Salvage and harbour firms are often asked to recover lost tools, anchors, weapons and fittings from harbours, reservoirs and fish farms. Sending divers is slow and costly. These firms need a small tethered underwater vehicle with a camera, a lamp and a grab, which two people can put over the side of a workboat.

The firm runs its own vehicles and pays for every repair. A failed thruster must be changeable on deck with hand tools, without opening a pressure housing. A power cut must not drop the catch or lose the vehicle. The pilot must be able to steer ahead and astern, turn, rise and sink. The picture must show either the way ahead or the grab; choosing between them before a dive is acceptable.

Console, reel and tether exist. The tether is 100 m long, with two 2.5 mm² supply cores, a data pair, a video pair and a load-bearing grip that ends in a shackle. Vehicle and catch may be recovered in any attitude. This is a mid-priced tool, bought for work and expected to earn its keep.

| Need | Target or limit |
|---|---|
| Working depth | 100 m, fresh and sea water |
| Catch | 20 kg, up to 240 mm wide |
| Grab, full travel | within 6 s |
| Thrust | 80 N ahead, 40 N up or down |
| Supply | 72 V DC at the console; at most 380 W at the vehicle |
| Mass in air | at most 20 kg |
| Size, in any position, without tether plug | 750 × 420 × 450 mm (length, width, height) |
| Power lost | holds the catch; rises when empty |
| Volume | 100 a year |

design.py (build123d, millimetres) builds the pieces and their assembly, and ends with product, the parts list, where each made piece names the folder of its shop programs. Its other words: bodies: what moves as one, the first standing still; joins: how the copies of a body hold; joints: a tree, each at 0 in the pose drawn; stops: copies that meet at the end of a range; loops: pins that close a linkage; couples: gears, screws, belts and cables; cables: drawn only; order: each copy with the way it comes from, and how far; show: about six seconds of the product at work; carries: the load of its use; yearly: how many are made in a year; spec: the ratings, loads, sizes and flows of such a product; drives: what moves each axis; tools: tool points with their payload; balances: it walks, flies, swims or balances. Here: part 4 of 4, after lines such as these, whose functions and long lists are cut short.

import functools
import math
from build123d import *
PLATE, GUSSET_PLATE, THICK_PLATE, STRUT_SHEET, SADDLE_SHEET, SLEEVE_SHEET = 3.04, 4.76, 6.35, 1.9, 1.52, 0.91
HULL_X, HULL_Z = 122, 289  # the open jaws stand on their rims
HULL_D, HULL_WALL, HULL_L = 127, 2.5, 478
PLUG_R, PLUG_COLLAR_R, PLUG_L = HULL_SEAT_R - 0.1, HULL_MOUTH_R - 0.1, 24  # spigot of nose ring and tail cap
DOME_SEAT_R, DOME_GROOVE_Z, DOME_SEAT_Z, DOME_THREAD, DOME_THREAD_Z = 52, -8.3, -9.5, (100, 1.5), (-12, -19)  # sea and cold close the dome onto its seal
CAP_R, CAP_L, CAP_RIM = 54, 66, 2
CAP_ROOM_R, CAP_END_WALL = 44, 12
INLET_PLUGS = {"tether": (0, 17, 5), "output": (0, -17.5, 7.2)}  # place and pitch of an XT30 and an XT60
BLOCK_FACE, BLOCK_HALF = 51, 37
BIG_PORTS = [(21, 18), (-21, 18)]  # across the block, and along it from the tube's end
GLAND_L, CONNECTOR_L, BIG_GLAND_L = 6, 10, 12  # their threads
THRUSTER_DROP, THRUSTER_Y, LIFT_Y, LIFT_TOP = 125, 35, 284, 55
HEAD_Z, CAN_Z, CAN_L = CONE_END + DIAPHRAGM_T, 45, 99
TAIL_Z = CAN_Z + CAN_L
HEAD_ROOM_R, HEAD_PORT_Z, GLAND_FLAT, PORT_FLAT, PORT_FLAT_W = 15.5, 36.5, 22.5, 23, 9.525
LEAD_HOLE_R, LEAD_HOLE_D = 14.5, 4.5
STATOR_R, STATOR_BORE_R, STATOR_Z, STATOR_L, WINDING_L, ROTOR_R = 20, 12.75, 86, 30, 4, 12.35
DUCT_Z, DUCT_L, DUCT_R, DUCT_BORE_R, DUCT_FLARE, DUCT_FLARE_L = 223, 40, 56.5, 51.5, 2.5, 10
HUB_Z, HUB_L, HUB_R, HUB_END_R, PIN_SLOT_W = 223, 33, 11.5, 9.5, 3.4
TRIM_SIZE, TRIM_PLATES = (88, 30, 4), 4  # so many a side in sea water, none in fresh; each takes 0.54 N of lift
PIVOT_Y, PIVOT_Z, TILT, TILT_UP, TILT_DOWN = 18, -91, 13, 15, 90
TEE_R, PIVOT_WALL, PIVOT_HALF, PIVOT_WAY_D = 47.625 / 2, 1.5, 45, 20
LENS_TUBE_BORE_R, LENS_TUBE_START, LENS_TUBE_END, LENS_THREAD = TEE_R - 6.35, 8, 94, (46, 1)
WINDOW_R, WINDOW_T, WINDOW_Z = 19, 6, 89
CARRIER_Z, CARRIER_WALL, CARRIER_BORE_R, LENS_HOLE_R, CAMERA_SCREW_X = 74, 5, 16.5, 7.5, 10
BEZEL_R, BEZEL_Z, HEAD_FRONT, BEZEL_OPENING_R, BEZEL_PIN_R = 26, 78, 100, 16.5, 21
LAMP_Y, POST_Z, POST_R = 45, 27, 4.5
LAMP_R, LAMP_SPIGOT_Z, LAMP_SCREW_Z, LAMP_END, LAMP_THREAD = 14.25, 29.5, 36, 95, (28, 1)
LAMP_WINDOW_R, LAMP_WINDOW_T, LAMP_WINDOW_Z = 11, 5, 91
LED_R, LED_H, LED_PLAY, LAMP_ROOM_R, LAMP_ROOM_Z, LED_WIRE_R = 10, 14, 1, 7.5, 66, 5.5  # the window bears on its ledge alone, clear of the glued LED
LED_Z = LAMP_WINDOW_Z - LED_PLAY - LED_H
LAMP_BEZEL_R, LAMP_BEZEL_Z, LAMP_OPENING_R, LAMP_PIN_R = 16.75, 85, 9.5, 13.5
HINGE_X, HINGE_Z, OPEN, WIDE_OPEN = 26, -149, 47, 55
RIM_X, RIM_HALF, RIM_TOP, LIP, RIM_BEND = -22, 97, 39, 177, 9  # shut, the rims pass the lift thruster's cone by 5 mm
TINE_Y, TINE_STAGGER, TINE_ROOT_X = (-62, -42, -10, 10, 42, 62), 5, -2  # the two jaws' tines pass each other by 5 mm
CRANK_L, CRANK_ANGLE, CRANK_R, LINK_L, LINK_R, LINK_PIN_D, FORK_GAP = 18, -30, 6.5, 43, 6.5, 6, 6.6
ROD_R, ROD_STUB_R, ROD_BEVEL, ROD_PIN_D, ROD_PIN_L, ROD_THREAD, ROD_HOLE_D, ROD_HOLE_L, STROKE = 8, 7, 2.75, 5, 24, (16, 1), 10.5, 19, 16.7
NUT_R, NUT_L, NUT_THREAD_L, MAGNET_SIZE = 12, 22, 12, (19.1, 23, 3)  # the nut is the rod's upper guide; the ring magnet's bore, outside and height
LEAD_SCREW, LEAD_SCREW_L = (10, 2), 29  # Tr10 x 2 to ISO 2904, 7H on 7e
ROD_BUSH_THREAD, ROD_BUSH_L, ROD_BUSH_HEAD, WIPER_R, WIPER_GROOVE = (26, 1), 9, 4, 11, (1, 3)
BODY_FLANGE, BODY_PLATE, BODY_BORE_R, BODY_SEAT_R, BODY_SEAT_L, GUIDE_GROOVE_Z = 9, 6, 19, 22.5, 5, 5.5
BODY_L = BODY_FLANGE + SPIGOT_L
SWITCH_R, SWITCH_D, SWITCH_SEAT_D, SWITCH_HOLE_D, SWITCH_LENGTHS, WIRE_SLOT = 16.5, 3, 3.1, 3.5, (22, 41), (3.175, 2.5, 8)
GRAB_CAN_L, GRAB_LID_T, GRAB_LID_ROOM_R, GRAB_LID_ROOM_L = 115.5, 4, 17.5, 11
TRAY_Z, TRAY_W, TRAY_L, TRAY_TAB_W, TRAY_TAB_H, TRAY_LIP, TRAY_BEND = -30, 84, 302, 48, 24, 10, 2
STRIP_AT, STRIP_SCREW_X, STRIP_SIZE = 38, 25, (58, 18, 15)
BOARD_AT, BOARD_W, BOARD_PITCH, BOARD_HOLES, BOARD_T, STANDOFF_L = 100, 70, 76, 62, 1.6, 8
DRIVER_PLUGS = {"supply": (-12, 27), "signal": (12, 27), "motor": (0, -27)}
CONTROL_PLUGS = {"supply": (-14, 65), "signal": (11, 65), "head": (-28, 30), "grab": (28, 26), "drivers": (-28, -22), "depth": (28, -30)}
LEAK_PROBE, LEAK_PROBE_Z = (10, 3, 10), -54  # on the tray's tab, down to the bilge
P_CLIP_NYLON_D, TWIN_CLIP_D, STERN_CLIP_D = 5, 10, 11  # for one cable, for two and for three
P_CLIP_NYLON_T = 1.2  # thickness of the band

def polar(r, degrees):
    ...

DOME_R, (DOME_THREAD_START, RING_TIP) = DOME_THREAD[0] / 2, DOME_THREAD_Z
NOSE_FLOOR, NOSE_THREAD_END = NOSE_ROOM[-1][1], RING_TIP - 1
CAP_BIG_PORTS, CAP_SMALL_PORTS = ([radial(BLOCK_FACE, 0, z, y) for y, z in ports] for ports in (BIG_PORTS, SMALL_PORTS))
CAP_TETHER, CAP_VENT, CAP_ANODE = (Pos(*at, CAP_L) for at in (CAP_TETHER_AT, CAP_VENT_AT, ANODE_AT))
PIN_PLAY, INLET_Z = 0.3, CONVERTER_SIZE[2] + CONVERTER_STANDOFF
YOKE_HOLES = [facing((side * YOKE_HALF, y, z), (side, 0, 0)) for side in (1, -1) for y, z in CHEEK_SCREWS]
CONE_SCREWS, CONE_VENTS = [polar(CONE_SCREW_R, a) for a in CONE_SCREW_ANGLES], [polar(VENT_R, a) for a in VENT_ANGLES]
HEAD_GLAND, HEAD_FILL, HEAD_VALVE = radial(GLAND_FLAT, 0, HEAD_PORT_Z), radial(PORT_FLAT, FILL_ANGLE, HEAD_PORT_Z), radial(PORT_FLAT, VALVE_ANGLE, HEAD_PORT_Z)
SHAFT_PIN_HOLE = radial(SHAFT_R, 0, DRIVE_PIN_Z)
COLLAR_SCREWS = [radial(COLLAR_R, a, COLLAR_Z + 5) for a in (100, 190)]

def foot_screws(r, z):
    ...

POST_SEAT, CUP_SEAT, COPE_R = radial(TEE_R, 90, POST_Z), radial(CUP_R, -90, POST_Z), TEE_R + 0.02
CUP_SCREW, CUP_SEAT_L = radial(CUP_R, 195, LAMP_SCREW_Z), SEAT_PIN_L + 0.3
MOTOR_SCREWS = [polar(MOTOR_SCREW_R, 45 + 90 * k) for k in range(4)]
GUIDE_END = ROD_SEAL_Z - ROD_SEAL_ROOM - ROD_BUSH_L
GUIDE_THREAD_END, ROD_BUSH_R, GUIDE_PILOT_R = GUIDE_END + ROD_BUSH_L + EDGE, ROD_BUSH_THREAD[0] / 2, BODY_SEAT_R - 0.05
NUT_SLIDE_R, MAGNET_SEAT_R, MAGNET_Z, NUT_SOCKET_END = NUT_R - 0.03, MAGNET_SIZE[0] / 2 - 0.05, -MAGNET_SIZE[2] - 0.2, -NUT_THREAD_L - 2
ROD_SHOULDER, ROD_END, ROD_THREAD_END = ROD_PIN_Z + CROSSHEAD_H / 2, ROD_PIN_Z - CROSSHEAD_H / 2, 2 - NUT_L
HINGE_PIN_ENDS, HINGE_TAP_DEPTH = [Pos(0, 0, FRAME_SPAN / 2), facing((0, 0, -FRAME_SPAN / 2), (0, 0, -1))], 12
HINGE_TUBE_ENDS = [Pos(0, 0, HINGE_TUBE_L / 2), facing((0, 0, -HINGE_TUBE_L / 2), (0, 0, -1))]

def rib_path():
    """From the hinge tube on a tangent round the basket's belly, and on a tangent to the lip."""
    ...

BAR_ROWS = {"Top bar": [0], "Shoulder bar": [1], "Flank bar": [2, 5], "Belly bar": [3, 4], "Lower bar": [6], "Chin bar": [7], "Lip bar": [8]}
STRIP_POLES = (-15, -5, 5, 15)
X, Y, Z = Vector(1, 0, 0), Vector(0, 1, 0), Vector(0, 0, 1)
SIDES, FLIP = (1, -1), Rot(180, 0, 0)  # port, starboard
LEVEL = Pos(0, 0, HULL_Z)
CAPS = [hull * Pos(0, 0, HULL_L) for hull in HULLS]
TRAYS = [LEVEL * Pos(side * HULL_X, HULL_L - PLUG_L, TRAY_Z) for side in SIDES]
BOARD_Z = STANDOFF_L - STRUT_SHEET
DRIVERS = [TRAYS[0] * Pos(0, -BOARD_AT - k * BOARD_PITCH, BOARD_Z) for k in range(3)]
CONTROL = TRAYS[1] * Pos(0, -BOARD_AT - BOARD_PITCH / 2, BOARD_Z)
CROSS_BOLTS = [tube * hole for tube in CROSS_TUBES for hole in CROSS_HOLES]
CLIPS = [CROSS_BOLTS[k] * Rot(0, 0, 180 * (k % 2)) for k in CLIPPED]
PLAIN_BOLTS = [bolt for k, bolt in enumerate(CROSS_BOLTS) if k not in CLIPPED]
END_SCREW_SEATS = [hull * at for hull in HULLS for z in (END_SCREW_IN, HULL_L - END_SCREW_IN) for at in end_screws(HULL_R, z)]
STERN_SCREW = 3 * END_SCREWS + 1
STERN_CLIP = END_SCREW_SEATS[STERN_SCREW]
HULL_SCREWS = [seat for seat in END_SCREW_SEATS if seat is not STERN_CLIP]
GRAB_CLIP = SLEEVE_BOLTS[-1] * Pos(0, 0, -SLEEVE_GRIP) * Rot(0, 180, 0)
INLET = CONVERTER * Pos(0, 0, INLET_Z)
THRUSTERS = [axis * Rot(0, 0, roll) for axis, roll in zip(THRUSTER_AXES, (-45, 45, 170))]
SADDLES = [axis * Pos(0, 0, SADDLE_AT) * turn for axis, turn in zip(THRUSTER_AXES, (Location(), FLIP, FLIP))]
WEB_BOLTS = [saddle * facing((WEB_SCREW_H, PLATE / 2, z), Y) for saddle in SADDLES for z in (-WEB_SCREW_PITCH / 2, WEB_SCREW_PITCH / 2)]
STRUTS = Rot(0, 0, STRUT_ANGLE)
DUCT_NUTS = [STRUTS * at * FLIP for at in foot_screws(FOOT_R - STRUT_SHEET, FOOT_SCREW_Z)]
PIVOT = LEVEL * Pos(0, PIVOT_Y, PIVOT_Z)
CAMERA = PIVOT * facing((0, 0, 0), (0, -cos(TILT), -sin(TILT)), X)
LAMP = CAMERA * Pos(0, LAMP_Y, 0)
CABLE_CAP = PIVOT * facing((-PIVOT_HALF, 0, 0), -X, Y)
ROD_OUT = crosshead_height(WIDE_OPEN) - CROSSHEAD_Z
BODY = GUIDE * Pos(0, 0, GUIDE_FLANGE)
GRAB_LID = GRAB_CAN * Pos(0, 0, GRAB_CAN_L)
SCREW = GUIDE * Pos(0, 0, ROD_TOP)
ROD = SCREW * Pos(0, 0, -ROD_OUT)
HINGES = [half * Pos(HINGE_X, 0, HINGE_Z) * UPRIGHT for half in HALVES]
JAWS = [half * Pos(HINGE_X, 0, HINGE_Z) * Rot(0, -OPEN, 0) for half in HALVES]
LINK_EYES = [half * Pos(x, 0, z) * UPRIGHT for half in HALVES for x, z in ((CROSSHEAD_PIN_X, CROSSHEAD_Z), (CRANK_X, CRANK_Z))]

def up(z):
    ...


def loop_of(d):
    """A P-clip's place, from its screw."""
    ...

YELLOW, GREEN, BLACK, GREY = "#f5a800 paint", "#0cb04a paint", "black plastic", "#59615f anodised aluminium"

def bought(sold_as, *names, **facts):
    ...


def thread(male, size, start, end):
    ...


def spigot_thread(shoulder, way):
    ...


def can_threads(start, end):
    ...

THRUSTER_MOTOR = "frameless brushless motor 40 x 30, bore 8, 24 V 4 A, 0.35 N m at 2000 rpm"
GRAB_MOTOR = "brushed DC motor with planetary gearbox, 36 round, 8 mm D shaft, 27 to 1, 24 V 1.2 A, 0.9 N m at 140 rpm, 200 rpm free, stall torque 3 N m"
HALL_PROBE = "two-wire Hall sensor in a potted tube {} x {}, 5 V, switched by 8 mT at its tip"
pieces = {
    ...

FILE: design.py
    **bought(THRUSTER_MOTOR, "Stator", material="laminated silicon steel, potted copper", finish="copper", grams=184),
    **bought(THRUSTER_MOTOR, "Rotor", material="steel with neodymium magnets", finish="nickel", grams=101),
    **bought(GRAB_MOTOR, "Gear motor", material="steel and zinc", finish="zinc steel", grams=335, threads=[thread(False, (3, 0.5), (*at, 0), (*at, -7)) for at in MOTOR_SCREWS]),
    **bought(GRAB_MOTOR, "Gear motor shaft", material="steel C45", finish="steel", grams=11),
    **bought(HALL_PROBE.format(SWITCH_D, SWITCH_LENGTHS[0]), "Open switch", material="PBT", finish=BLACK, grams=0.4),
    **bought(HALL_PROBE.format(SWITCH_D, SWITCH_LENGTHS[1]), "Shut switch", material="PBT", finish=BLACK, grams=0.6),
    **bought("isolated DC-DC converter, quarter brick with base plate and standoffs, 36 to 75 V in and 100 V for 0.1 s, 24 V 21 A out", "Converter", material="aluminium and FR4", finish=BLACK, grams=85),
    **bought("leak probe 10 x 10 x 3, sponge between two contacts, self-adhesive", "Leak probe", material="FR4", finish="white plastic", grams=0.5),
    **bought("board camera 30 mm round, 700 lines, M12 lens, 12 V 1 W", "Camera", material="FR4", finish=BLACK, grams=12),
    **bought("LED module 20 mm with collimator, current driver and thermal foldback, 24 V 20 W", "LED", material="aluminium", finish="clear", grams=8),
    **bought("toughened glass disc 38 x 6", "Camera window", material="glass", finish="clear", grams=17),
    **bought("toughened glass disc 22 x 5", "Lamp window", material="glass", finish="clear", grams=5),
    **bought("terminal block, 4 poles, 6 mm2, 41 A", "Terminal block", material="PA6", finish="grey plastic", grams=28),
}
for name, threads in {
    "Thruster can": can_threads(CAN_Z, TAIL_Z), "Thruster head": [spigot_thread(CAN_Z, 1)], "Thruster tail": [spigot_thread(TAIL_Z, -1)],
    "Grab can": can_threads(0, GRAB_CAN_L), "Grab body": [spigot_thread(BODY_FLANGE, 1)], "Grab lid": [spigot_thread(0, -1)],
    "Camera tube": [thread(True, LENS_THREAD, LENS_TUBE_END, BEZEL_Z + 1.5)], "Camera bezel": [thread(False, LENS_THREAD, BEZEL_Z, WINDOW_Z + WINDOW_T - 2)],
    "Lamp body": [thread(True, LAMP_THREAD, LAMP_END, LAMP_BEZEL_Z + 1.5)], "Lamp bezel": [thread(False, LAMP_THREAD, LAMP_BEZEL_Z, LAMP_WINDOW_Z + LAMP_WINDOW_T - 2)],
    "Lead nut": [thread(False, ROD_THREAD, -NUT_L, NUT_SOCKET_END)],
    "Push rod": [thread(True, ROD_THREAD, -NUT_THREAD_L, ROD_THREAD_END)],
    "Rod guide": [thread(False, ROD_BUSH_THREAD, GUIDE_END, GUIDE_THREAD_END - 2)], "Rod bush": [thread(True, ROD_BUSH_THREAD, ROD_BUSH_L, 2)],
    "Nose ring": [thread(True, DOME_THREAD, RING_TIP, DOME_THREAD_START)], "Nose": [thread(False, DOME_THREAD, DOME_SEAT_Z - 1.5, NOSE_THREAD_END)],
}.items():
    pieces[name]["threads"] = threads


def xyz(vector):
    return [round(v, 4) + 0 for v in Vector(vector)]


def axis(place):
    return Plane(place).z_dir


def point(place, x=0, y=0, z=0):
    return (place * Pos(x, y, z)).position


def copies(name, count, batch=0):
    """The names of one batch of copies."""
    return [f"{name}-{batch * count + k + 1}" for k in range(count)]


def joined(how, firsts, seconds):
    """Each of the firsts to its share of the seconds."""
    return [[firsts[k * len(firsts) // len(seconds)], second, how] for k, second in enumerate(seconds)]


PROPELLERS = {"port propeller": "Right propeller-1", "starboard propeller": "Left propeller-1", "lift propeller": "Right propeller-2"}
HANDS = ("port", "starboard")
HINGE_BUSHES = [copies("Hinge bush", 2, k) for k in range(2)]
END_SCREW_NAMES = copies("Hull screw", len(HULL_SCREWS))
END_SCREW_NAMES.insert(STERN_SCREW, "Stern clip screw-1")


def jaw_bars(k):
    return [copy for name, rows in BAR_ROWS.items() for copy in copies(name, len(rows), k)]


bodies = {
    "frame": [],
    **{body: [screw, *[f"{name}-{k + 1}" for name in ("Propeller shaft", "Rotor", "Drive pin", "Propeller washer", "Propeller nut")],
              *copies("Shaft circlip", 2, k), *copies("Shaft bearing inner ring", 2, k)] for k, (body, screw) in enumerate(PROPELLERS.items())},
    "screw": ["Lead screw-1", "Gear motor shaft-1", "Screw bearing inner ring-1", "Screw circlip-1"],
    "rod": ["Push rod-1", "Lead nut-1", "Magnet-1", "Crosshead-1", "Crosshead pin-1", "Link pin-1", "Link pin-3", "Link clip-1", "Link clip-3"],
    **{f"{hand} link": [f"Link-{k + 1}"] for k, hand in enumerate(HANDS)},
    **{f"{hand} jaw": [f"Hinge tube-{k + 1}", *HINGE_BUSHES[k], *copies("Crank", 2, k), *copies("Rib", 2, k), *copies("Gusset", 2, k), f"Rim-{k + 1}", *jaw_bars(k), *copies("Basket lid", 2, k), *copies("Tine", len(TINE_Y), k),
                       f"Link pin-{2 * k + 2}", f"Link clip-{2 * k + 2}"] for k, hand in enumerate(HANDS)},
    "camera": [*[f"{name}-1" for name in ("Pivot tube", "Camera tube", "Clamp cap", "Cable cap", "Stop pin", "Test nipple", "Test cap", "Lamp post", "Lamp cup", "Lamp body", "Lamp screw",
                                          "LED", "Lamp window", "Lamp bezel", "Camera carrier", "Camera", "Camera window", "Window seal", "Camera bezel", "Camera gland",
                                          "Friction washer", "Disc spring", "Tilt bolt", "Cup seal", "Lamp seal")], *copies("Camera screw", 2)],
}

# Bought bearings, seals, bushes and standoffs are drawn at their nominal sizes; as sold they grip js5 shafts and H7 or H8 bores
joins = [
    *joined("weld", ["Shelf-1"], copies("Frame plate", 2)),
    *joined("weld", copies("Frame plate", 2), copies("Cross tube", 2)),
    *joined("weld", ["Frame plate-1"], copies("Bow strut", 2)),
    *joined("weld", ["Yoke-1"], copies("Bow strut", 2)),
    ["Frame plate-2", "Mast-1", "weld"],
    *joined("weld", copies("Sleeve", 2), copies("Stub", 8)),
    *joined("weld", copies("Sleeve", 2), copies("Hanger pad", 2)),
    *joined("weld", copies("Hanger pad", 2), copies("Hanger", 2)),
    *joined("clamp", copies("Sleeve", 2), copies("Hull tube", 2)),
    *joined("press", copies("Tray", 2), copies("Standoff", 24))[:20],
    *joined("glue", copies("Tray", 2), copies("Leak probe", 2)),
    ["Converter-1", "Inlet board-1", "solder"],
    *joined("weld", copies("Saddle strip", 3), copies("Saddle web", 3)),
    *[[b, a, how] for name in ("Thruster can", "Saddle strip") for a, b, how in joined("clamp", copies(name, 3), copies("Band clamp", 6))],
    *joined("weld", copies("Strut collar", 3), copies("Strut cross", 3)),
    *joined("glue", copies("Thruster can", 3), copies("Stator", 3)),
    *joined("glue", copies("Propeller shaft", 3), copies("Rotor", 3)),
    *joined("press", copies("Propeller shaft", 3), copies("Shaft bearing inner ring", 6)),
    *joined("press", copies("Propeller shaft", 3), copies("Drive pin", 3)),
    *joined("snap", copies("Propeller shaft", 3), copies("Shaft circlip", 6)),
    *joined("press", copies("Thruster tail", 3), copies("Shaft seal", 3)),
    *joined("press", copies("Thruster tail", 3), copies("Tail bush", 3)),
    *joined("weld", ["Pivot tube-1"], ["Camera tube-1", "Clamp cap-1", "Cable cap-1", "Test nipple-1"]),
    *joined("weld", ["Lamp post-1"], ["Camera tube-1", "Lamp cup-1"]),
    ["Clamp cap-1", "Stop pin-1", "weld"],
    ["Clamp cap-1", "Friction washer-1", "glue"],
    ["Lamp body-1", "LED-1", "glue"],  # with a heat-conducting adhesive
    *joined("glue", ["Grab body-1"], ["Open switch-1", "Shut switch-1"]),
    *joined("glue", ["Lead nut-1"], ["Magnet-1", "Push rod-1"]),  # the rod's thread is locked for good
    ["Lead screw-1", "Screw bearing inner ring-1", "press"],
    ["Lead screw-1", "Screw circlip-1", "snap"],
    ["Rod guide-1", "Screw bearing outer ring-1", "press"],
    ["Crosshead-1", "Crosshead pin-1", "press"],
    *joined("snap", copies("Link pin", 4), copies("Link clip", 4)),
    *joined("press", copies("Hinge tube", 2), copies("Hinge bush", 4)),
    *joined("weld", copies("Hinge tube", 2), copies("Crank", 4)),
    *joined("weld", copies("Hinge tube", 2), copies("Rib", 4)),
    *joined("weld", copies("Rim", 2), copies("Rib", 4)),
    *joined("weld", copies("Hinge tube", 2), copies("Gusset", 4)),
    *joined("weld", copies("Rib", 4), copies("Gusset", 4)),
    *joined("weld", copies("Top bar", 2), copies("Basket lid", 4)),
    *[weld for name in ("Rim", "Lip bar") for weld in joined("weld", copies(name, 2), copies("Tine", 2 * len(TINE_Y)))],
    *[[bar, other, "weld"] for k in range(2) for bar in jaw_bars(k) for other in (f"Rim-{k + 1}", *copies("Rib", 2, k))],
    *[lock for holder, holders, screw, screws in (("Clamp cap", 1, "Tilt bolt", 1), ("Lamp cup", 1, "Lamp screw", 1), ("Thruster head", 3, "Cone screw", 18), ("Strut collar", 3, "Collar screw", 6),
                                                  ("Thruster can", 3, "Thruster head", 3), ("Tail cap", 2, "Tray screw", 4), ("Tail cap", 2, "Tow screw", 2), ("Gear motor", 1, "Motor screw", 4), ("Grab body", 1, "Mount screw", 4),
                                                  ("Lift eye", 1, "Eye bolt", 1), ("Hinge pin", 2, "Hinge bolt", 4), ("Standoff", 20, "Board screw", 20))
      for lock in joined("glue", copies(holder, holders), copies(screw, screws))],
    *joined("glue", ["Tail cap-2"], copies("Converter screw", 2)),
    *joined("glue", ["Nose ring-1", "Tail cap-1", "Nose ring-2", "Tail cap-2"], END_SCREW_NAMES),
]


def hinge(name, on, moves, place, way=None, **more):
    return {"name": name, "type": "hinge", "on": on, "moves": moves, "at": xyz(place.position), "axis": xyz(way or axis(place)), **more}


TRAVEL = [-ROD_OUT, STROKE - ROD_OUT]  # from wide open to shut
SCREW_TURNS = [360 * mm / LEAD_SCREW[1] for mm in TRAVEL]
TILTS = [-TILT - TILT_UP, TILT_DOWN - TILT]
joints = [
    *[hinge(body, "frame", body, place * up(HUB_Z)) for body, place in zip(PROPELLERS, THRUSTERS)],
    hinge("grab", "frame", "screw", SCREW, range=SCREW_TURNS, lifted=True),
    {"name": "rod", "type": "slide", "on": "frame", "moves": "rod", "at": xyz(ROD.position), "axis": xyz(-Z), "range": TRAVEL},
    *[hinge(f"{hand} link", "rod", f"{hand} link", eye) for hand, eye in zip(HANDS, LINK_EYES[::2])],
    *[hinge(f"{hand} jaw", "frame", f"{hand} jaw", place, range=[-OPEN, WIDE_OPEN - OPEN]) for hand, place in zip(HANDS, HINGES)],
    hinge("tilt", "frame", "camera", PIVOT, X, range=TILTS, holds_by=["Friction washer-1", "Clamp cheek-1"]),
]
stops = [
    {"joint": "rod", "at": TRAVEL[0], "between": ["Lead nut-1", "Lead screw-1"]},
    {"joint": "rod", "at": TRAVEL[1], "between": ["Lead nut-1", "Rod guide-1"]},
    *[{"joint": "tilt", "at": end, "between": ["Stop pin-1", "Yoke-1"]} for end in TILTS],
]


def fit(names, way=None, travel=30, **more):
    step = {"put": [names] if isinstance(names, str) else list(names), **more}
    return {**step, "from": xyz(way), "travel": travel} if way else step


def steer(names, *moves):
    return fit(names, path=[xyz(move) for move in moves])


def each(names, places, travel=30):
    """Each copy along its own axis."""
    return [fit(name, axis(place), travel) for name, place in zip(names, places)]


def aside(name, steps, way, travel, **more):
    """Built as a group, then put in."""
    return [{"group": name, "steps": steps}, fit("@" + name, way, travel, **more)]


def bearing(kind, k):
    return [f"{kind} bearing inner ring-{k}", f"{kind} bearing outer ring-{k}"]


def thruster_steps(k):
    n, place, aft, saddle = k + 1, THRUSTERS[k], axis(THRUSTERS[k]), Plane(SADDLES[k])
    clips, seals, cone_screws = copies("Shaft circlip", 2, k), copies("Can seal", 2, k), copies("Cone screw", len(CONE_SCREWS), k)
    rotor = [fit(f"Propeller shaft-{n}"), fit(f"Rotor-{n}", -aft, 80), fit(clips[0], -aft), fit(clips[1], aft, 140), fit(bearing("Shaft", 2 * n - 1), -aft), fit(bearing("Shaft", 2 * n), aft, 140)]
    return [
        fit(f"Thruster can-{n}"), *aside(f"saddle {n}", [fit(f"Saddle strip-{n}"), fit(f"Saddle web-{n}", saddle.x_dir)], saddle.x_dir, 50),
        *[fit(band, side * saddle.z_dir, 80) for band, side in zip(copies("Band clamp", 2, k), (-1, 1))],
        *aside(f"head {n}", [fit(f"Thruster head-{n}"), fit(seals[0], aft)], -aft, 30),
        fit(f"Stator-{n}", aft, 80),  # its leads are drawn through the head, and neither turns again
        *aside(f"running gear {n}", [fit(f"Thruster tail-{n}"), fit(f"Shaft seal-{n}", -aft), fit(f"Tail bush-{n}", aft), fit(seals[1], -aft), *aside(f"rotor {n}", rotor, -aft, 140)], aft, 100),
        *each([f"Thruster gland-{n}", f"Fill seal-{n}", f"Fill screw-{n}", f"Bleed valve-{n}"], [place * at for at in (HEAD_GLAND, HEAD_FILL, HEAD_FILL, HEAD_VALVE)]),
        *[fit(f"{name}-{n}", -aft) for name in ("Diaphragm", "Oil piston", "Oil spring", "Nose cone")], fit(cone_screws, -aft, 40),
        *aside(f"struts {n}", [fit(f"Strut collar-{n}"), fit(f"Strut cross-{n}", aft)], aft, 70),
        *each(copies("Collar screw", 2, k), [place * at for at in COLLAR_SCREWS], 50),
        fit(f"Drive pin-{n}", axis(place * SHAFT_PIN_HOLE), 70), fit(f"Duct-{n}", aft, 50),
        *each(copies("Duct screw", 8, k), [place * STRUTS * at for at in foot_screws(DUCT_R, 0)]),
        *each(copies("Duct nut", 8, k), [place * at for at in DUCT_NUTS], 10),
        fit(list(PROPELLERS.values())[k], aft, 50), fit(f"Propeller washer-{n}", aft), fit(f"Propeller nut-{n}", aft),
    ]


def mount_thruster(k, way_in, nuts_way_in):
    return [{"group": f"thruster {k + 1}", "steps": thruster_steps(k)}, steer(f"@thruster {k + 1}", *way_in),
            fit(copies("Saddle screw", 2, k), axis(WEB_BOLTS[2 * k]), 200), *[steer(nut, *nuts_way_in) for nut in copies("Saddle nut", 2, k)]]


def jaw_steps(k):
    outward, bars = Plane(JAWS[k]).x_dir, jaw_bars(k)
    return [
        fit(f"Rim-{k + 1}"), fit(bars, outward, 30), fit(copies("Tine", len(TINE_Y), k), -outward, 70), fit(copies("Basket lid", 2, k), axis(JAWS[k])), fit(copies("Rib", 2, k), outward, 100),
        fit(f"Hinge tube-{k + 1}", axis(JAWS[k] * Rot(0, -90 - rib_path()[1], 0))), fit(copies("Crank", 2, k), axis(JAWS[k] * Rot(0, 90 - CRANK_ANGLE, 0)), 60),
        fit(copies("Gusset", 2, k), axis(JAWS[k] * Rot(0, -rib_path()[1], 0))),
        *each(HINGE_BUSHES[k], [HINGES[k] * end for end in HINGE_TUBE_ENDS], 60), fit(f"Hinge pin-{k + 1}", Y, 160),
    ]


def tail_steps(k):
    n, inboard, seats = k + 1, -SIDES[k] * X, (slice(0, 12), slice(12, 20))[k]
    tray = [fit(f"Tray-{n}"), fit(copies("Standoff", 20)[seats], -Z), fit(["Control board-1"] if k else copies("Driver board", 3), Z), fit(copies("Board screw", 20)[seats], Z),
            fit(f"Terminal block-{n}", Z), fit(copies("Terminal screw", 2, k), Z), fit(copies("Terminal nut", 2, k), -Z), fit(f"Leak probe-{n}", -Z)]
    ports = [("Link connector-1", "Big connector-1", "Lift connector-1", "Lead connector-1"), ("Link gland-1", "Depth sensor-1", "Grab connector-1", "Head connector-1")][k]
    converter = [*aside("converter", [fit("Converter-1"), fit("Inlet board-1", -Y)], -Y, 90), fit(copies("Converter screw", 2), -Y, 100)]
    return [fit(f"Tail cap-{n}"), fit(copies("Hull seal", 4, k)[2:], -Y, 40), fit(ports, inboard),
            fit([("Blanking plug-1", "Tether socket-1")[k], f"Anode-{n}"], Y), fit(f"Anode screw-{n}", Y), *converter * k,
            *aside(f"tray {n}", tray, -Y, 30), steer(copies("Tray screw", 2, k), -20 * Y, -30 * Z),  # a long key reaches them through the front tab's holes
            fit(f"Tray ring-{n}", -Y), fit(copies("Ring screw", 2, k), -Y), *[steer(nut, 10 * Y, -30 * Z) for nut in copies("Ring nut", 2, k)]]


def hull_steps(k):
    n = k + 1
    nose = [fit(f"Nose ring-{n}"), fit(copies("Hull seal", 4, k)[:2], Y, 40), fit(f"Dome seal-{n}", -Y), fit(f"Nose-{n}", -Y)]
    return [
        fit(f"Hull tube-{n}", Y, 330), fit(copies("Sleeve screw", 3, k), Z, 80), *[steer("Grab clip-1", -12 * Z, 25 * X)] * k,
        *[steer(nut, -9 * Z, -16 * SIDES[k] * X, 120 * Z) for nut in copies("Sleeve nut", 3, k)[:3 - k]], *[fit("Sleeve nut-6", -Z, 12)] * k,
        *aside(f"nose {n}", nose, -Y, 50), *aside(f"tail {n}", tail_steps(k), Y, 360),
    ]


def sleeve_steps(k):
    return [fit(f"Sleeve-{k + 1}"), fit(copies("Stub", 4, k), -SIDES[k] * X), fit(f"Hanger pad-{k + 1}", -Z), fit(f"Hanger-{k + 1}", -Z)]


AHEAD, OVER = axis(CAMERA), axis(CAMERA * POST_SEAT)
camera_steps = [
    fit("Pivot tube-1"), fit("Camera tube-1", AHEAD), fit("Clamp cap-1", X), fit("Cable cap-1", -X), fit("Test nipple-1", AHEAD, 90), fit("Lamp post-1", OVER), fit("Lamp cup-1", OVER),
    fit("Stop pin-1", X), fit("Friction washer-1", X), fit("Test cap-1", AHEAD, 80),
    *aside("lamp", [fit("Lamp body-1"), fit("Cup seal-1", -AHEAD), fit("LED-1", AHEAD), fit("Lamp seal-1", AHEAD), fit("Lamp window-1", AHEAD), fit("Lamp bezel-1", AHEAD)], AHEAD, 80),
    fit("Lamp screw-1", axis(LAMP * CUP_SCREW), 60),
    *aside("eye", [fit("Camera carrier-1"), fit("Camera-1", -AHEAD), fit(copies("Camera screw", 2), -AHEAD)], AHEAD, 40),
    fit("Window seal-1", AHEAD), fit("Camera window-1", AHEAD), fit("Camera bezel-1", AHEAD),
]
screw_steps = [
    fit("Lead screw-1"), fit(bearing("Screw", 1), Z), fit("Screw circlip-1", Z),
    *aside("push rod", [fit("Lead nut-1"), fit("Magnet-1", Z), fit("Push rod-1", -Z)], -Z, LEAD_SCREW_L + 1, lead=LEAD_SCREW[1], at=xyz(SCREW.position)),
]
motor_steps = [
    fit("Grab body-1"), fit("Can seal-7", Z), fit(["Open switch-1", "Shut switch-1"], Z, 50), fit(["Gear motor-1", "Gear motor shaft-1"], Z), fit(copies("Motor screw", 4), -Z, 50),
]
actuator_steps = [
    fit("Rod guide-1"), fit("Guide seal-1", Z), *aside("screw", screw_steps, Z, 110), fit("Rod seal-1", -Z, 60), *aside("rod bush", [fit("Rod bush-1"), fit("Rod wiper-1", -Z)], -Z, 50),
    *aside("motor", motor_steps, Z, 60), fit("Grab can-1", Z, 130),
    *aside("grab lid", [fit("Grab lid-1"), fit("Can seal-8", -Z), fit("Grab gland-1", Z)], Z, 30),
]
order = [
    fit("Shelf-1"), fit("Frame plate-1", -Y), fit("Frame plate-2", Y), fit(copies("Cross tube", 2), Z), fit(copies("Bow strut", 2), -Y), fit("Yoke-1", -Y), fit("Mast-1", Y),
    *aside("actuator", actuator_steps, Z, 230), fit(copies("Mount screw", 4), -Z, 60), fit("Crosshead-1", -Z), fit("Crosshead pin-1", -Y, 160),
    fit("Float-1", X, 60), fit("Float-2", -X, 60), fit(copies("Tie rod", 2), X, 140),
    *[step for k, side in enumerate(SIDES) for step in (*[fit(name, side * X) for name in copies("Trim weight", TRIM_PLATES, k)], fit(copies("Tie nut", 2, k), side * X))],
    *[step for k, side in enumerate(SIDES) for step in (*aside(f"jaw {k + 1}", jaw_steps(k), side * X, 80), *each(copies("Hinge bolt", 2, k), [HINGES[k] * end for end in HINGE_PIN_ENDS]),
                                                        fit(f"Link-{k + 1}", side * X, 12))],
    *each(copies("Link pin", 4), LINK_EYES, 20), *[fit(clip, Plane(eye).x_dir, 10) for clip, eye in zip(copies("Link clip", 4), LINK_EYES)],
    *aside("sleeve 1", sleeve_steps(0), X, 160), fit(copies("Cross tube", 2, 1), -X, 140), *aside("sleeve 2", sleeve_steps(1), -X, 160),
    *each(copies("Cross bolt", 5), PLAIN_BOLTS), *each(["Cable clip-1", "Twin clip-1", "Cable clip-2"], CLIPS, 10), *each(copies("Clip bolt", 3), CLIPS),
    *each(copies("Cross nut", 8), [bolt * FLIP for bolt in CROSS_BOLTS], 10),
    *hull_steps(0), *hull_steps(1),  # with the tow bar off and its leads and the link unplugged, each tail comes out alone
    fit("Stern clip-1", axis(STERN_CLIP), 10), *each(END_SCREW_NAMES, END_SCREW_SEATS, 14), fit(copies("Vent plug", 2), Y),
    *aside("tow bar", [fit("Tow bar-1"), fit("Lift eye-1", Z), fit("Eye bolt-1", -Z)], Y, 40), fit(copies("Tow screw", 2), Y),
    *aside("camera", camera_steps, -Y, 130), fit("Clamp cheek-1", X), fit("Cable cheek-1", -X),
    *each(copies("Cheek screw", 4), [PIVOT * at for at in YOKE_HOLES]),
    *[steer(nut, -8 * axis(at), math.copysign(40, at.position.Z) * Z) for nut, at in zip(copies("Cheek nut", 4), YOKE_HOLES)],
    fit("Disc spring-1", X), fit("Tilt bolt-1", X), fit("Camera gland-1", -X),
    *mount_thruster(2, (60 * Y, 320 * Z), (40 * axis(WEB_BOLTS[4] * FLIP), 350 * Y)),
    *[step for k, side in enumerate(SIDES) for step in mount_thruster(k, [150 * side * X], (-30 * side * X, -300 * Y))],
]


def cable(d, finish, *corners, bodies=("frame",), cross=0):
    """Straights from corner to corner, with bends of 3.4 diameters; it passes to the second body after so many corners."""
    corners = [Vector(at) for at in corners]
    ways = [(b - a).normalized() for a, b in zip(corners, corners[1:])]
    through = [[bodies[0], xyz(corners[0]), xyz(ways[0])]]
    for k, (at, before, after) in enumerate(zip(corners[1:], ways, ways[1:]), 1):
        reach = 3.4 * d * math.tan(math.radians(before.get_angle(after)) / 2)
        through += [[bodies[-1 if k > cross else 0], xyz(at + way * side * reach), xyz(way)] for side, way in ((-1, before), (1, after))]
    return {"d": d, "finish": finish, "through": [*through, [bodies[-1], xyz(corners[-1]), xyz(ways[-1])]]}


def level(*corners):
    return [point(LEVEL, *at) for at in corners]


def within(place, *corners):
    return [point(place, *at) for at in corners]


def from_plug(board, at, rise):
    return within(board, (*at, BOARD_T + PLUG_H), (*at, rise))


def pole(k, x, way, reach):
    """Out of the terminal block, aft for 1."""
    return within(TRAYS[k], *[(x, way * y - STRIP_AT, STRIP_SIZE[2] / 2) for y in (STRIP_SIZE[1] / 2 - 3, reach)])


def through_cap(k, port, inner, outer):
    """From a corner inside the tail cap out through its port, to a corner between the hulls."""
    return [point(CAPS[k] * port, z=reach - BLOCK_FACE) for reach in (inner, HULL_X - outer)]

def from_hull(k, board, plug, port, inner, outer, rise=42):
    start, cap = from_plug(board, plug, rise), through_cap(k, port, inner, outer)
    return [*start, Vector(cap[0].X, HULL_L - PLUG_L, max(cap[0].Z, HULL_Z - 8)), Vector(cap[0].X, HULL_L - 5, cap[0].Z), *cap]


def into_thruster(k):
    return [point(THRUSTERS[k] * HEAD_GLAND, z=z) for z in (36, -GLAND_L)]


def through_clip(clip, aft, ahead, d=P_CLIP_NYLON_D, angle=0):
    """Where a clip holds several cables, each lies against the loop at its own angle, from port upward."""
    x, z = polar((d - P_CLIP_NYLON_D) / 2, angle)
    eye = point(clip * loop_of(d), z=d / 2 + P_CLIP_NYLON_T) + Vector(x, 0, z)
    return [eye + aft * Y, eye - ahead * Y]


def to_pole(k, port, start, x):
    """A core from the inner end of a large port, along the tail cap's wall and clear of the inlet board, to its pole."""
    begin, corner = within(CAPS[k] * port, start, (*start[:2], CORES_X - BLOCK_FACE - SIDES[k] * x / 3))
    return [begin, corner, Vector(corner.X, HULL_L - 10, corner.Z), Vector(corner.X, HULL_L - 15, HULL_Z - 14), *pole(k, x, 1, 26)[::-1]]


def from_inlet(plug, side, rise):
    x, y, pitch = INLET_PLUGS[plug]
    return from_plug(INLET, (x + side * pitch / 2, y), rise)


def to_board(k, x, board, plug, rise):
    return [*pole(k, x, -1, 16), point(TRAYS[k], x, -STRIP_AT - 16, BOARD_Z + rise), *from_plug(board, plug, rise)[::-1]]


JACKET, RED, WHITE = "yellow rubber", "red plastic", "white plastic"
PLUG_H, PLUG_PITCH, CORES_X = 10, 5.08, 26
PLUS, MINUS, LEAK, LINE = STRIP_POLES
POWER = ((RED, PLUS, -1), (BLACK, MINUS, 1))  # a core's colour, its pole, and its side of the pair
SUPPLIED = [(1, CONTROL, CONTROL_PLUGS["supply"], CONTROL_PLUGS["drivers"], 0), *[(0, board, DRIVER_PLUGS["supply"], DRIVER_PLUGS["signal"], 3 * n) for n, board in enumerate(DRIVERS)]]
THRUSTER_RUNS = [
    (CAP_BIG_PORTS[1], 4, 32, [*level((32, 440, -30)), *through_clip(CLIPS[2], 70, 17), *level((81, 125, -84))]),
    (CAP_SMALL_PORTS[1], 12, 22, [*through_clip(STERN_CLIP, 16, 10, STERN_CLIP_D, -60), *through_clip(CLIPS[1], 10, 17, TWIN_CLIP_D, -60), *level((-81, 125, -84))]),
    (CAP_SMALL_PORTS[0], 12, 8, level((8, 495, -8), (8, 420, -25), (10, LIFT_Y + 57, -100))),
]
# The link lies in a service loop between its two fittings, which face each other: its plug backs off without a kink
LOOP_Y, LOOP_Z, LOOP_FRONT = HULL_L + BIG_PORTS[0][1], BIG_PORTS[0][0], 410
LINK_RUN = [point(CAPS[0] * CAP_BIG_PORTS[0], z=-6), *level((-5, LOOP_Y, LOOP_Z), (-5, LOOP_FRONT, 12), (50, LOOP_FRONT, -2), (50, LOOP_Y, -2), (-17, LOOP_Y, LOOP_Z)),
            point(CAPS[1] * CAP_BIG_PORTS[1], z=-6)]
JACKET_IN = 10  # the head cable keeps its jacket until it is well past the cap's edge
HEAD_RUN = [*from_hull(1, CONTROL, CONTROL_PLUGS["head"], CAP_SMALL_PORTS[1], 12, 20), *level((-24, 532, -48)), *through_clip(STERN_CLIP, 42, 10, STERN_CLIP_D, 180),
            *through_clip(CLIPS[1], 10, 17, TWIN_CLIP_D, 120), *through_clip(CLIPS[0], 24, 17), *level((-97, 44, -76)), *within(CABLE_CAP, (0, 0, 52), (0, 0, -JACKET_IN))]
HEAD_CORES_X = JACKET_IN - PIVOT_HALF
GRAB_RUN = [*from_hull(1, CONTROL, CONTROL_PLUGS["grab"], CAP_SMALL_PORTS[0], 12, 28), *level((-32, 516, -46)), *through_clip(STERN_CLIP, 26, 10, STERN_CLIP_D, 60), *through_clip(GRAB_CLIP, 10, 13),
            *level((-14, 187, -9), (-14, 187, 47)), *within(GRAB_LID, (0, 0, 39), (0, 0, GRAB_LID_T - GLAND_L))]

# Rails: the console sends 72 V down the tether, and holds the stop button, main switch and 10 A fuse. 100 m of 2.5 mm2 leave 64 V at 380 W (6 A); without the thrusters' cap it could be 59 V (9 A).
#   They end on the inlet board, whose 330 uF damp the tether's 65 uH, so that neither switching on nor dropping the load rings over 72 V; a TVS takes surges.
#   The converter under it makes an isolated 24 V, up to 14.5 A with the cap, and can give 21 A. Two 2.5 mm2 cores go to the starboard terminal block and by the link to the port one;
#   two 1 mm2 cores go from there to each board, which has a fuse of its own.
#   12 V 0.5 A (camera), 5 V 0.5 A (controller, limit switches) and 3.3 V (compass, depth sensor) are made on the control board; each driver board makes its own 5 V.
# Thrusters: 4 A each, which the driver board measures at its shunt; its comparator cuts each pulse at 6 A. Three phases in a 5 mm cable; sensorless, no brake.
#   Commands come by one serial line from the control board, which caps the three at 288 W together, and at 260 W while the grab opens.
# Grab motor: 1.2 A; grab cable. Its bridge on the control board holds it to 1.36 A (1.1 N m), and for the first turn of opening to 2.4 A (1.95 N m).
#   Its two limit switches, in the same cable, trip 2 to 3 mm before the stops, to which it then creeps.
# Camera: 12 V and video; lamp: 24 V 0.85 A from the board's switch; both in the head cable.
# RS-485, its signal ground and the video, balanced by a transformer, go from the control board to the tether socket; no supply current shares their return.
# Depth sensor: its own lead to the control board. Leak probes: one in each bilge, in parallel on the terminal blocks' third pole, to the control board's input.
# Bonding: the five 5 mm cables are screened, and their glands and plugs grip the screen. Through bare threads it ties the thrusters, the grab's drive and the camera head
#   to the tail caps, and so to the zinc anodes. It carries no supply current.
cables = [
    *[cable(5, JACKET, *from_hull(0, board, DRIVER_PLUGS["motor"], port, inner, outer, 36 + 9 * k), *run, *into_thruster(k))
      for k, (board, (port, inner, outer, run)) in enumerate(zip(DRIVERS, THRUSTER_RUNS))],
    *[cable(2.6, RED, into_thruster(k)[1], *within(place, (-LEAD_HOLE_R, 0, HEAD_PORT_Z), (-LEAD_HOLE_R, 0, STATOR_Z - WINDING_L + 0.5))) for k, place in enumerate(THRUSTERS)],
    cable(8, JACKET, *LINK_RUN),
    *[cable(3, colour, *to_pole(k, CAP_BIG_PORTS[k], (0, 1.6 * side * SIDES[k], -6), x)) for k in range(2) for colour, x, side in POWER],
    *[cable(1.4, WHITE, *to_pole(k, CAP_BIG_PORTS[k], (across, 0, -6), x)) for k in range(2) for across, x in ((2.6, LINE), (-2.6, LEAK))],
    *[cable(3, colour, *within(CAPS[1] * CAP_TETHER, (-2, 2 * side, -BIG_GLAND_L), (-2, 2 * side, 2 * side - 33 - INLET_Z - CAP_END_WALL)), *from_inlet("tether", side, 33 - 2 * side)[::-1]) for colour, _, side in POWER],
    *[cable(3, colour, *from_inlet("output", side, 45), *pole(1, x, 1, 26)[::-1]) for colour, x, side in POWER],
    cable(3, WHITE, *within(CAPS[1] * CAP_TETHER, (2.5, 0, -BIG_GLAND_L), (2.5, 0, -CAP_L)), point(TRAYS[1], 11, 8, 30), *from_plug(CONTROL, CONTROL_PLUGS["signal"], 28)[::-1]),
    cable(2.6, WHITE, *within(CAPS[1] * CAP_BIG_PORTS[0], (0, 0, -BIG_GLAND_L), (0, 0, 22 - BLOCK_FACE)), point(TRAYS[1], 22, 0, 14), point(TRAYS[1], 34, -50, 34),
          *from_plug(CONTROL, CONTROL_PLUGS["depth"], 28)[::-1]),
    *[cable(0.9, WHITE, *within(TRAYS[k], (side, -STRUT_SHEET - LEAK_PROBE[1], LEAK_PROBE_Z - TRAY_Z), (side, -9, LEAK_PROBE_Z - TRAY_Z), (29 * side, -8, -12), (29 * side, -8, 7.5)), *pole(k, x, 1, 18)[::-1])
      for k in range(2) for side, x in ((1, LEAK), (-1, MINUS))],
    cable(1.4, WHITE, *to_board(1, LEAK, CONTROL, (CONTROL_PLUGS["drivers"][0], CONTROL_PLUGS["drivers"][1] - 2.5), 21)),
    *[cable(2.2, colour, *to_board(k, x, board, (supply[0] + side * PLUG_PITCH / 2, supply[1]), 22 + rise)) for k, board, supply, _, rise in SUPPLIED for colour, x, side in POWER],
    *[cable(1.4, WHITE, *to_board(k, LINE, board, line, 19 + rise)) for k, board, _, line, rise in SUPPLIED],
    cable(5, JACKET, *HEAD_RUN, bodies=("frame", "camera"), cross=len(HEAD_RUN) - 2),
    cable(2.6, WHITE, *within(CAMERA, (HEAD_CORES_X, -1.2, 0), (0, -1.2, 0), (0, -1.2, CARRIER_Z - 5)), bodies=("camera",)),
    # The lamp's PTFE wires lie still in the post, whose edges are broken
    *[cable(1.2, colour, *within(CAMERA, (HEAD_CORES_X, 1.2, z), (x, 1.2, z), (x, 1.2, POST_Z), (x, LAMP_Y - LED_WIRE_R + 0.5, POST_Z), (x, LAMP_Y - LED_WIRE_R, LED_Z)), bodies=("camera",))
      for colour, x, z in ((RED, 0.65, -0.65), (BLACK, -0.65, 0.65))],
    cable(5, JACKET, *GRAB_RUN),
    *[cable(1.5, RED, *within(GRAB_LID, (side, 0, GRAB_LID_T - GLAND_L), (side, 0, -13), (side * 11.6, 0, -13))) for side in SIDES],
    *[cable(0.9, WHITE, *within(BODY, (x, side * SWITCH_R, BODY_L - WIRE_SLOT[1]), (x, side * 19.4, BODY_L - 1)),
            *within(GRAB_LID, (x, side * 19.3, -16.5), (x, side * 1.7, -12), (x, side * 1.7, GRAB_LID_T - GLAND_L))) for side in SIDES for x in (-0.5, 0.5)],
]

product = {
    "name": "Twin-hull salvage ROV with basket grab",
    "yearly": 100,
    "pieces": pieces,
    "bodies": bodies,
    "joins": joins,
    "joints": joints,
    "stops": stops,
    "loops": [{"between": [f"{hand} link", f"{hand} jaw"], "at": xyz(eye.position), "axis": xyz(Y)} for hand, eye in zip(HANDS, LINK_EYES[1::2])],
    "couples": [{"follows": "rod", "drive": "grab", "ratio": LEAD_SCREW[1] / 360, "between": ["Lead nut-1", "Lead screw-1"]}],
    "drives": [*[{"joint": body, "by": [f"Stator-{k + 1}", f"Rotor-{k + 1}"], "rated": 0.35, "peak": 0.5, "speed": 12000} for k, body in enumerate(PROPELLERS)],
               {"joint": "grab", "by": ["Gear motor-1", "Gear motor shaft-1"], "rated": 0.9, "peak": 1.95, "speed": 840}],
    "tools": [{"on": f"Rim-{k + 1}", "at": xyz(point(jaw, RIM_X, 0, -LIP)), "payload_kg": 10} for k, jaw in enumerate(JAWS)],  # 20 kg between the two jaws
    "balances": True,  # it swims level, trimmed 1.5 N light; it has no skids, so without its cradle it leans back from its open jaws onto its tail caps
    "cables": cables,
    "order": order,
    "show": [
        {"light": True, "seconds": 0.3},
        {"move": {"port propeller": -1080, "starboard propeller": 1080, "tilt": TILTS[0]}, "seconds": 1.2, "steady": True},
        {"move": {"lift propeller": -1080, "tilt": TILTS[1], "grab": SCREW_TURNS[0]}, "seconds": 1.2},
        {"move": {"grab": SCREW_TURNS[1]}, "seconds": 2},
        {"move": {"lift propeller": 0, "port propeller": 0, "starboard propeller": 0, "tilt": 0}, "seconds": 1.2, "steady": True},
        {"move": {"grab": 0}, "seconds": 1.5},
    ],
    "carries": [{"on": [*copies("Lip bar", 2), *copies("Chin bar", 2), *copies("Rim", 2)], "newtons": 200}],
    "spec": {"size": [600, 370, 370], "grams": 17500, "volts": 72, "watts": 380, "ip": 68,
             "work": [{"drive": "grab", "by": "motor", "out": "port jaw", "travel": WIDE_OPEN - 1, "newtons": 6000, "rated": 900}],
             "loads": [{"on": screw, "newtons": 40, "way": xyz(-axis(place))} for screw, place in zip(PROPELLERS.values(), THRUSTERS)]
             + [{"joint": f"{hand} jaw", "newton_metres": 30} for hand in HANDS]  # a 20 kg bar wedged between the tines
             + [{"on": "Lift eye-1", "newtons": 370, "way": xyz(way)} for way in (Y, Z)]},  # the tether's grip hauls vehicle and catch by it, at first from above and then stern first
}
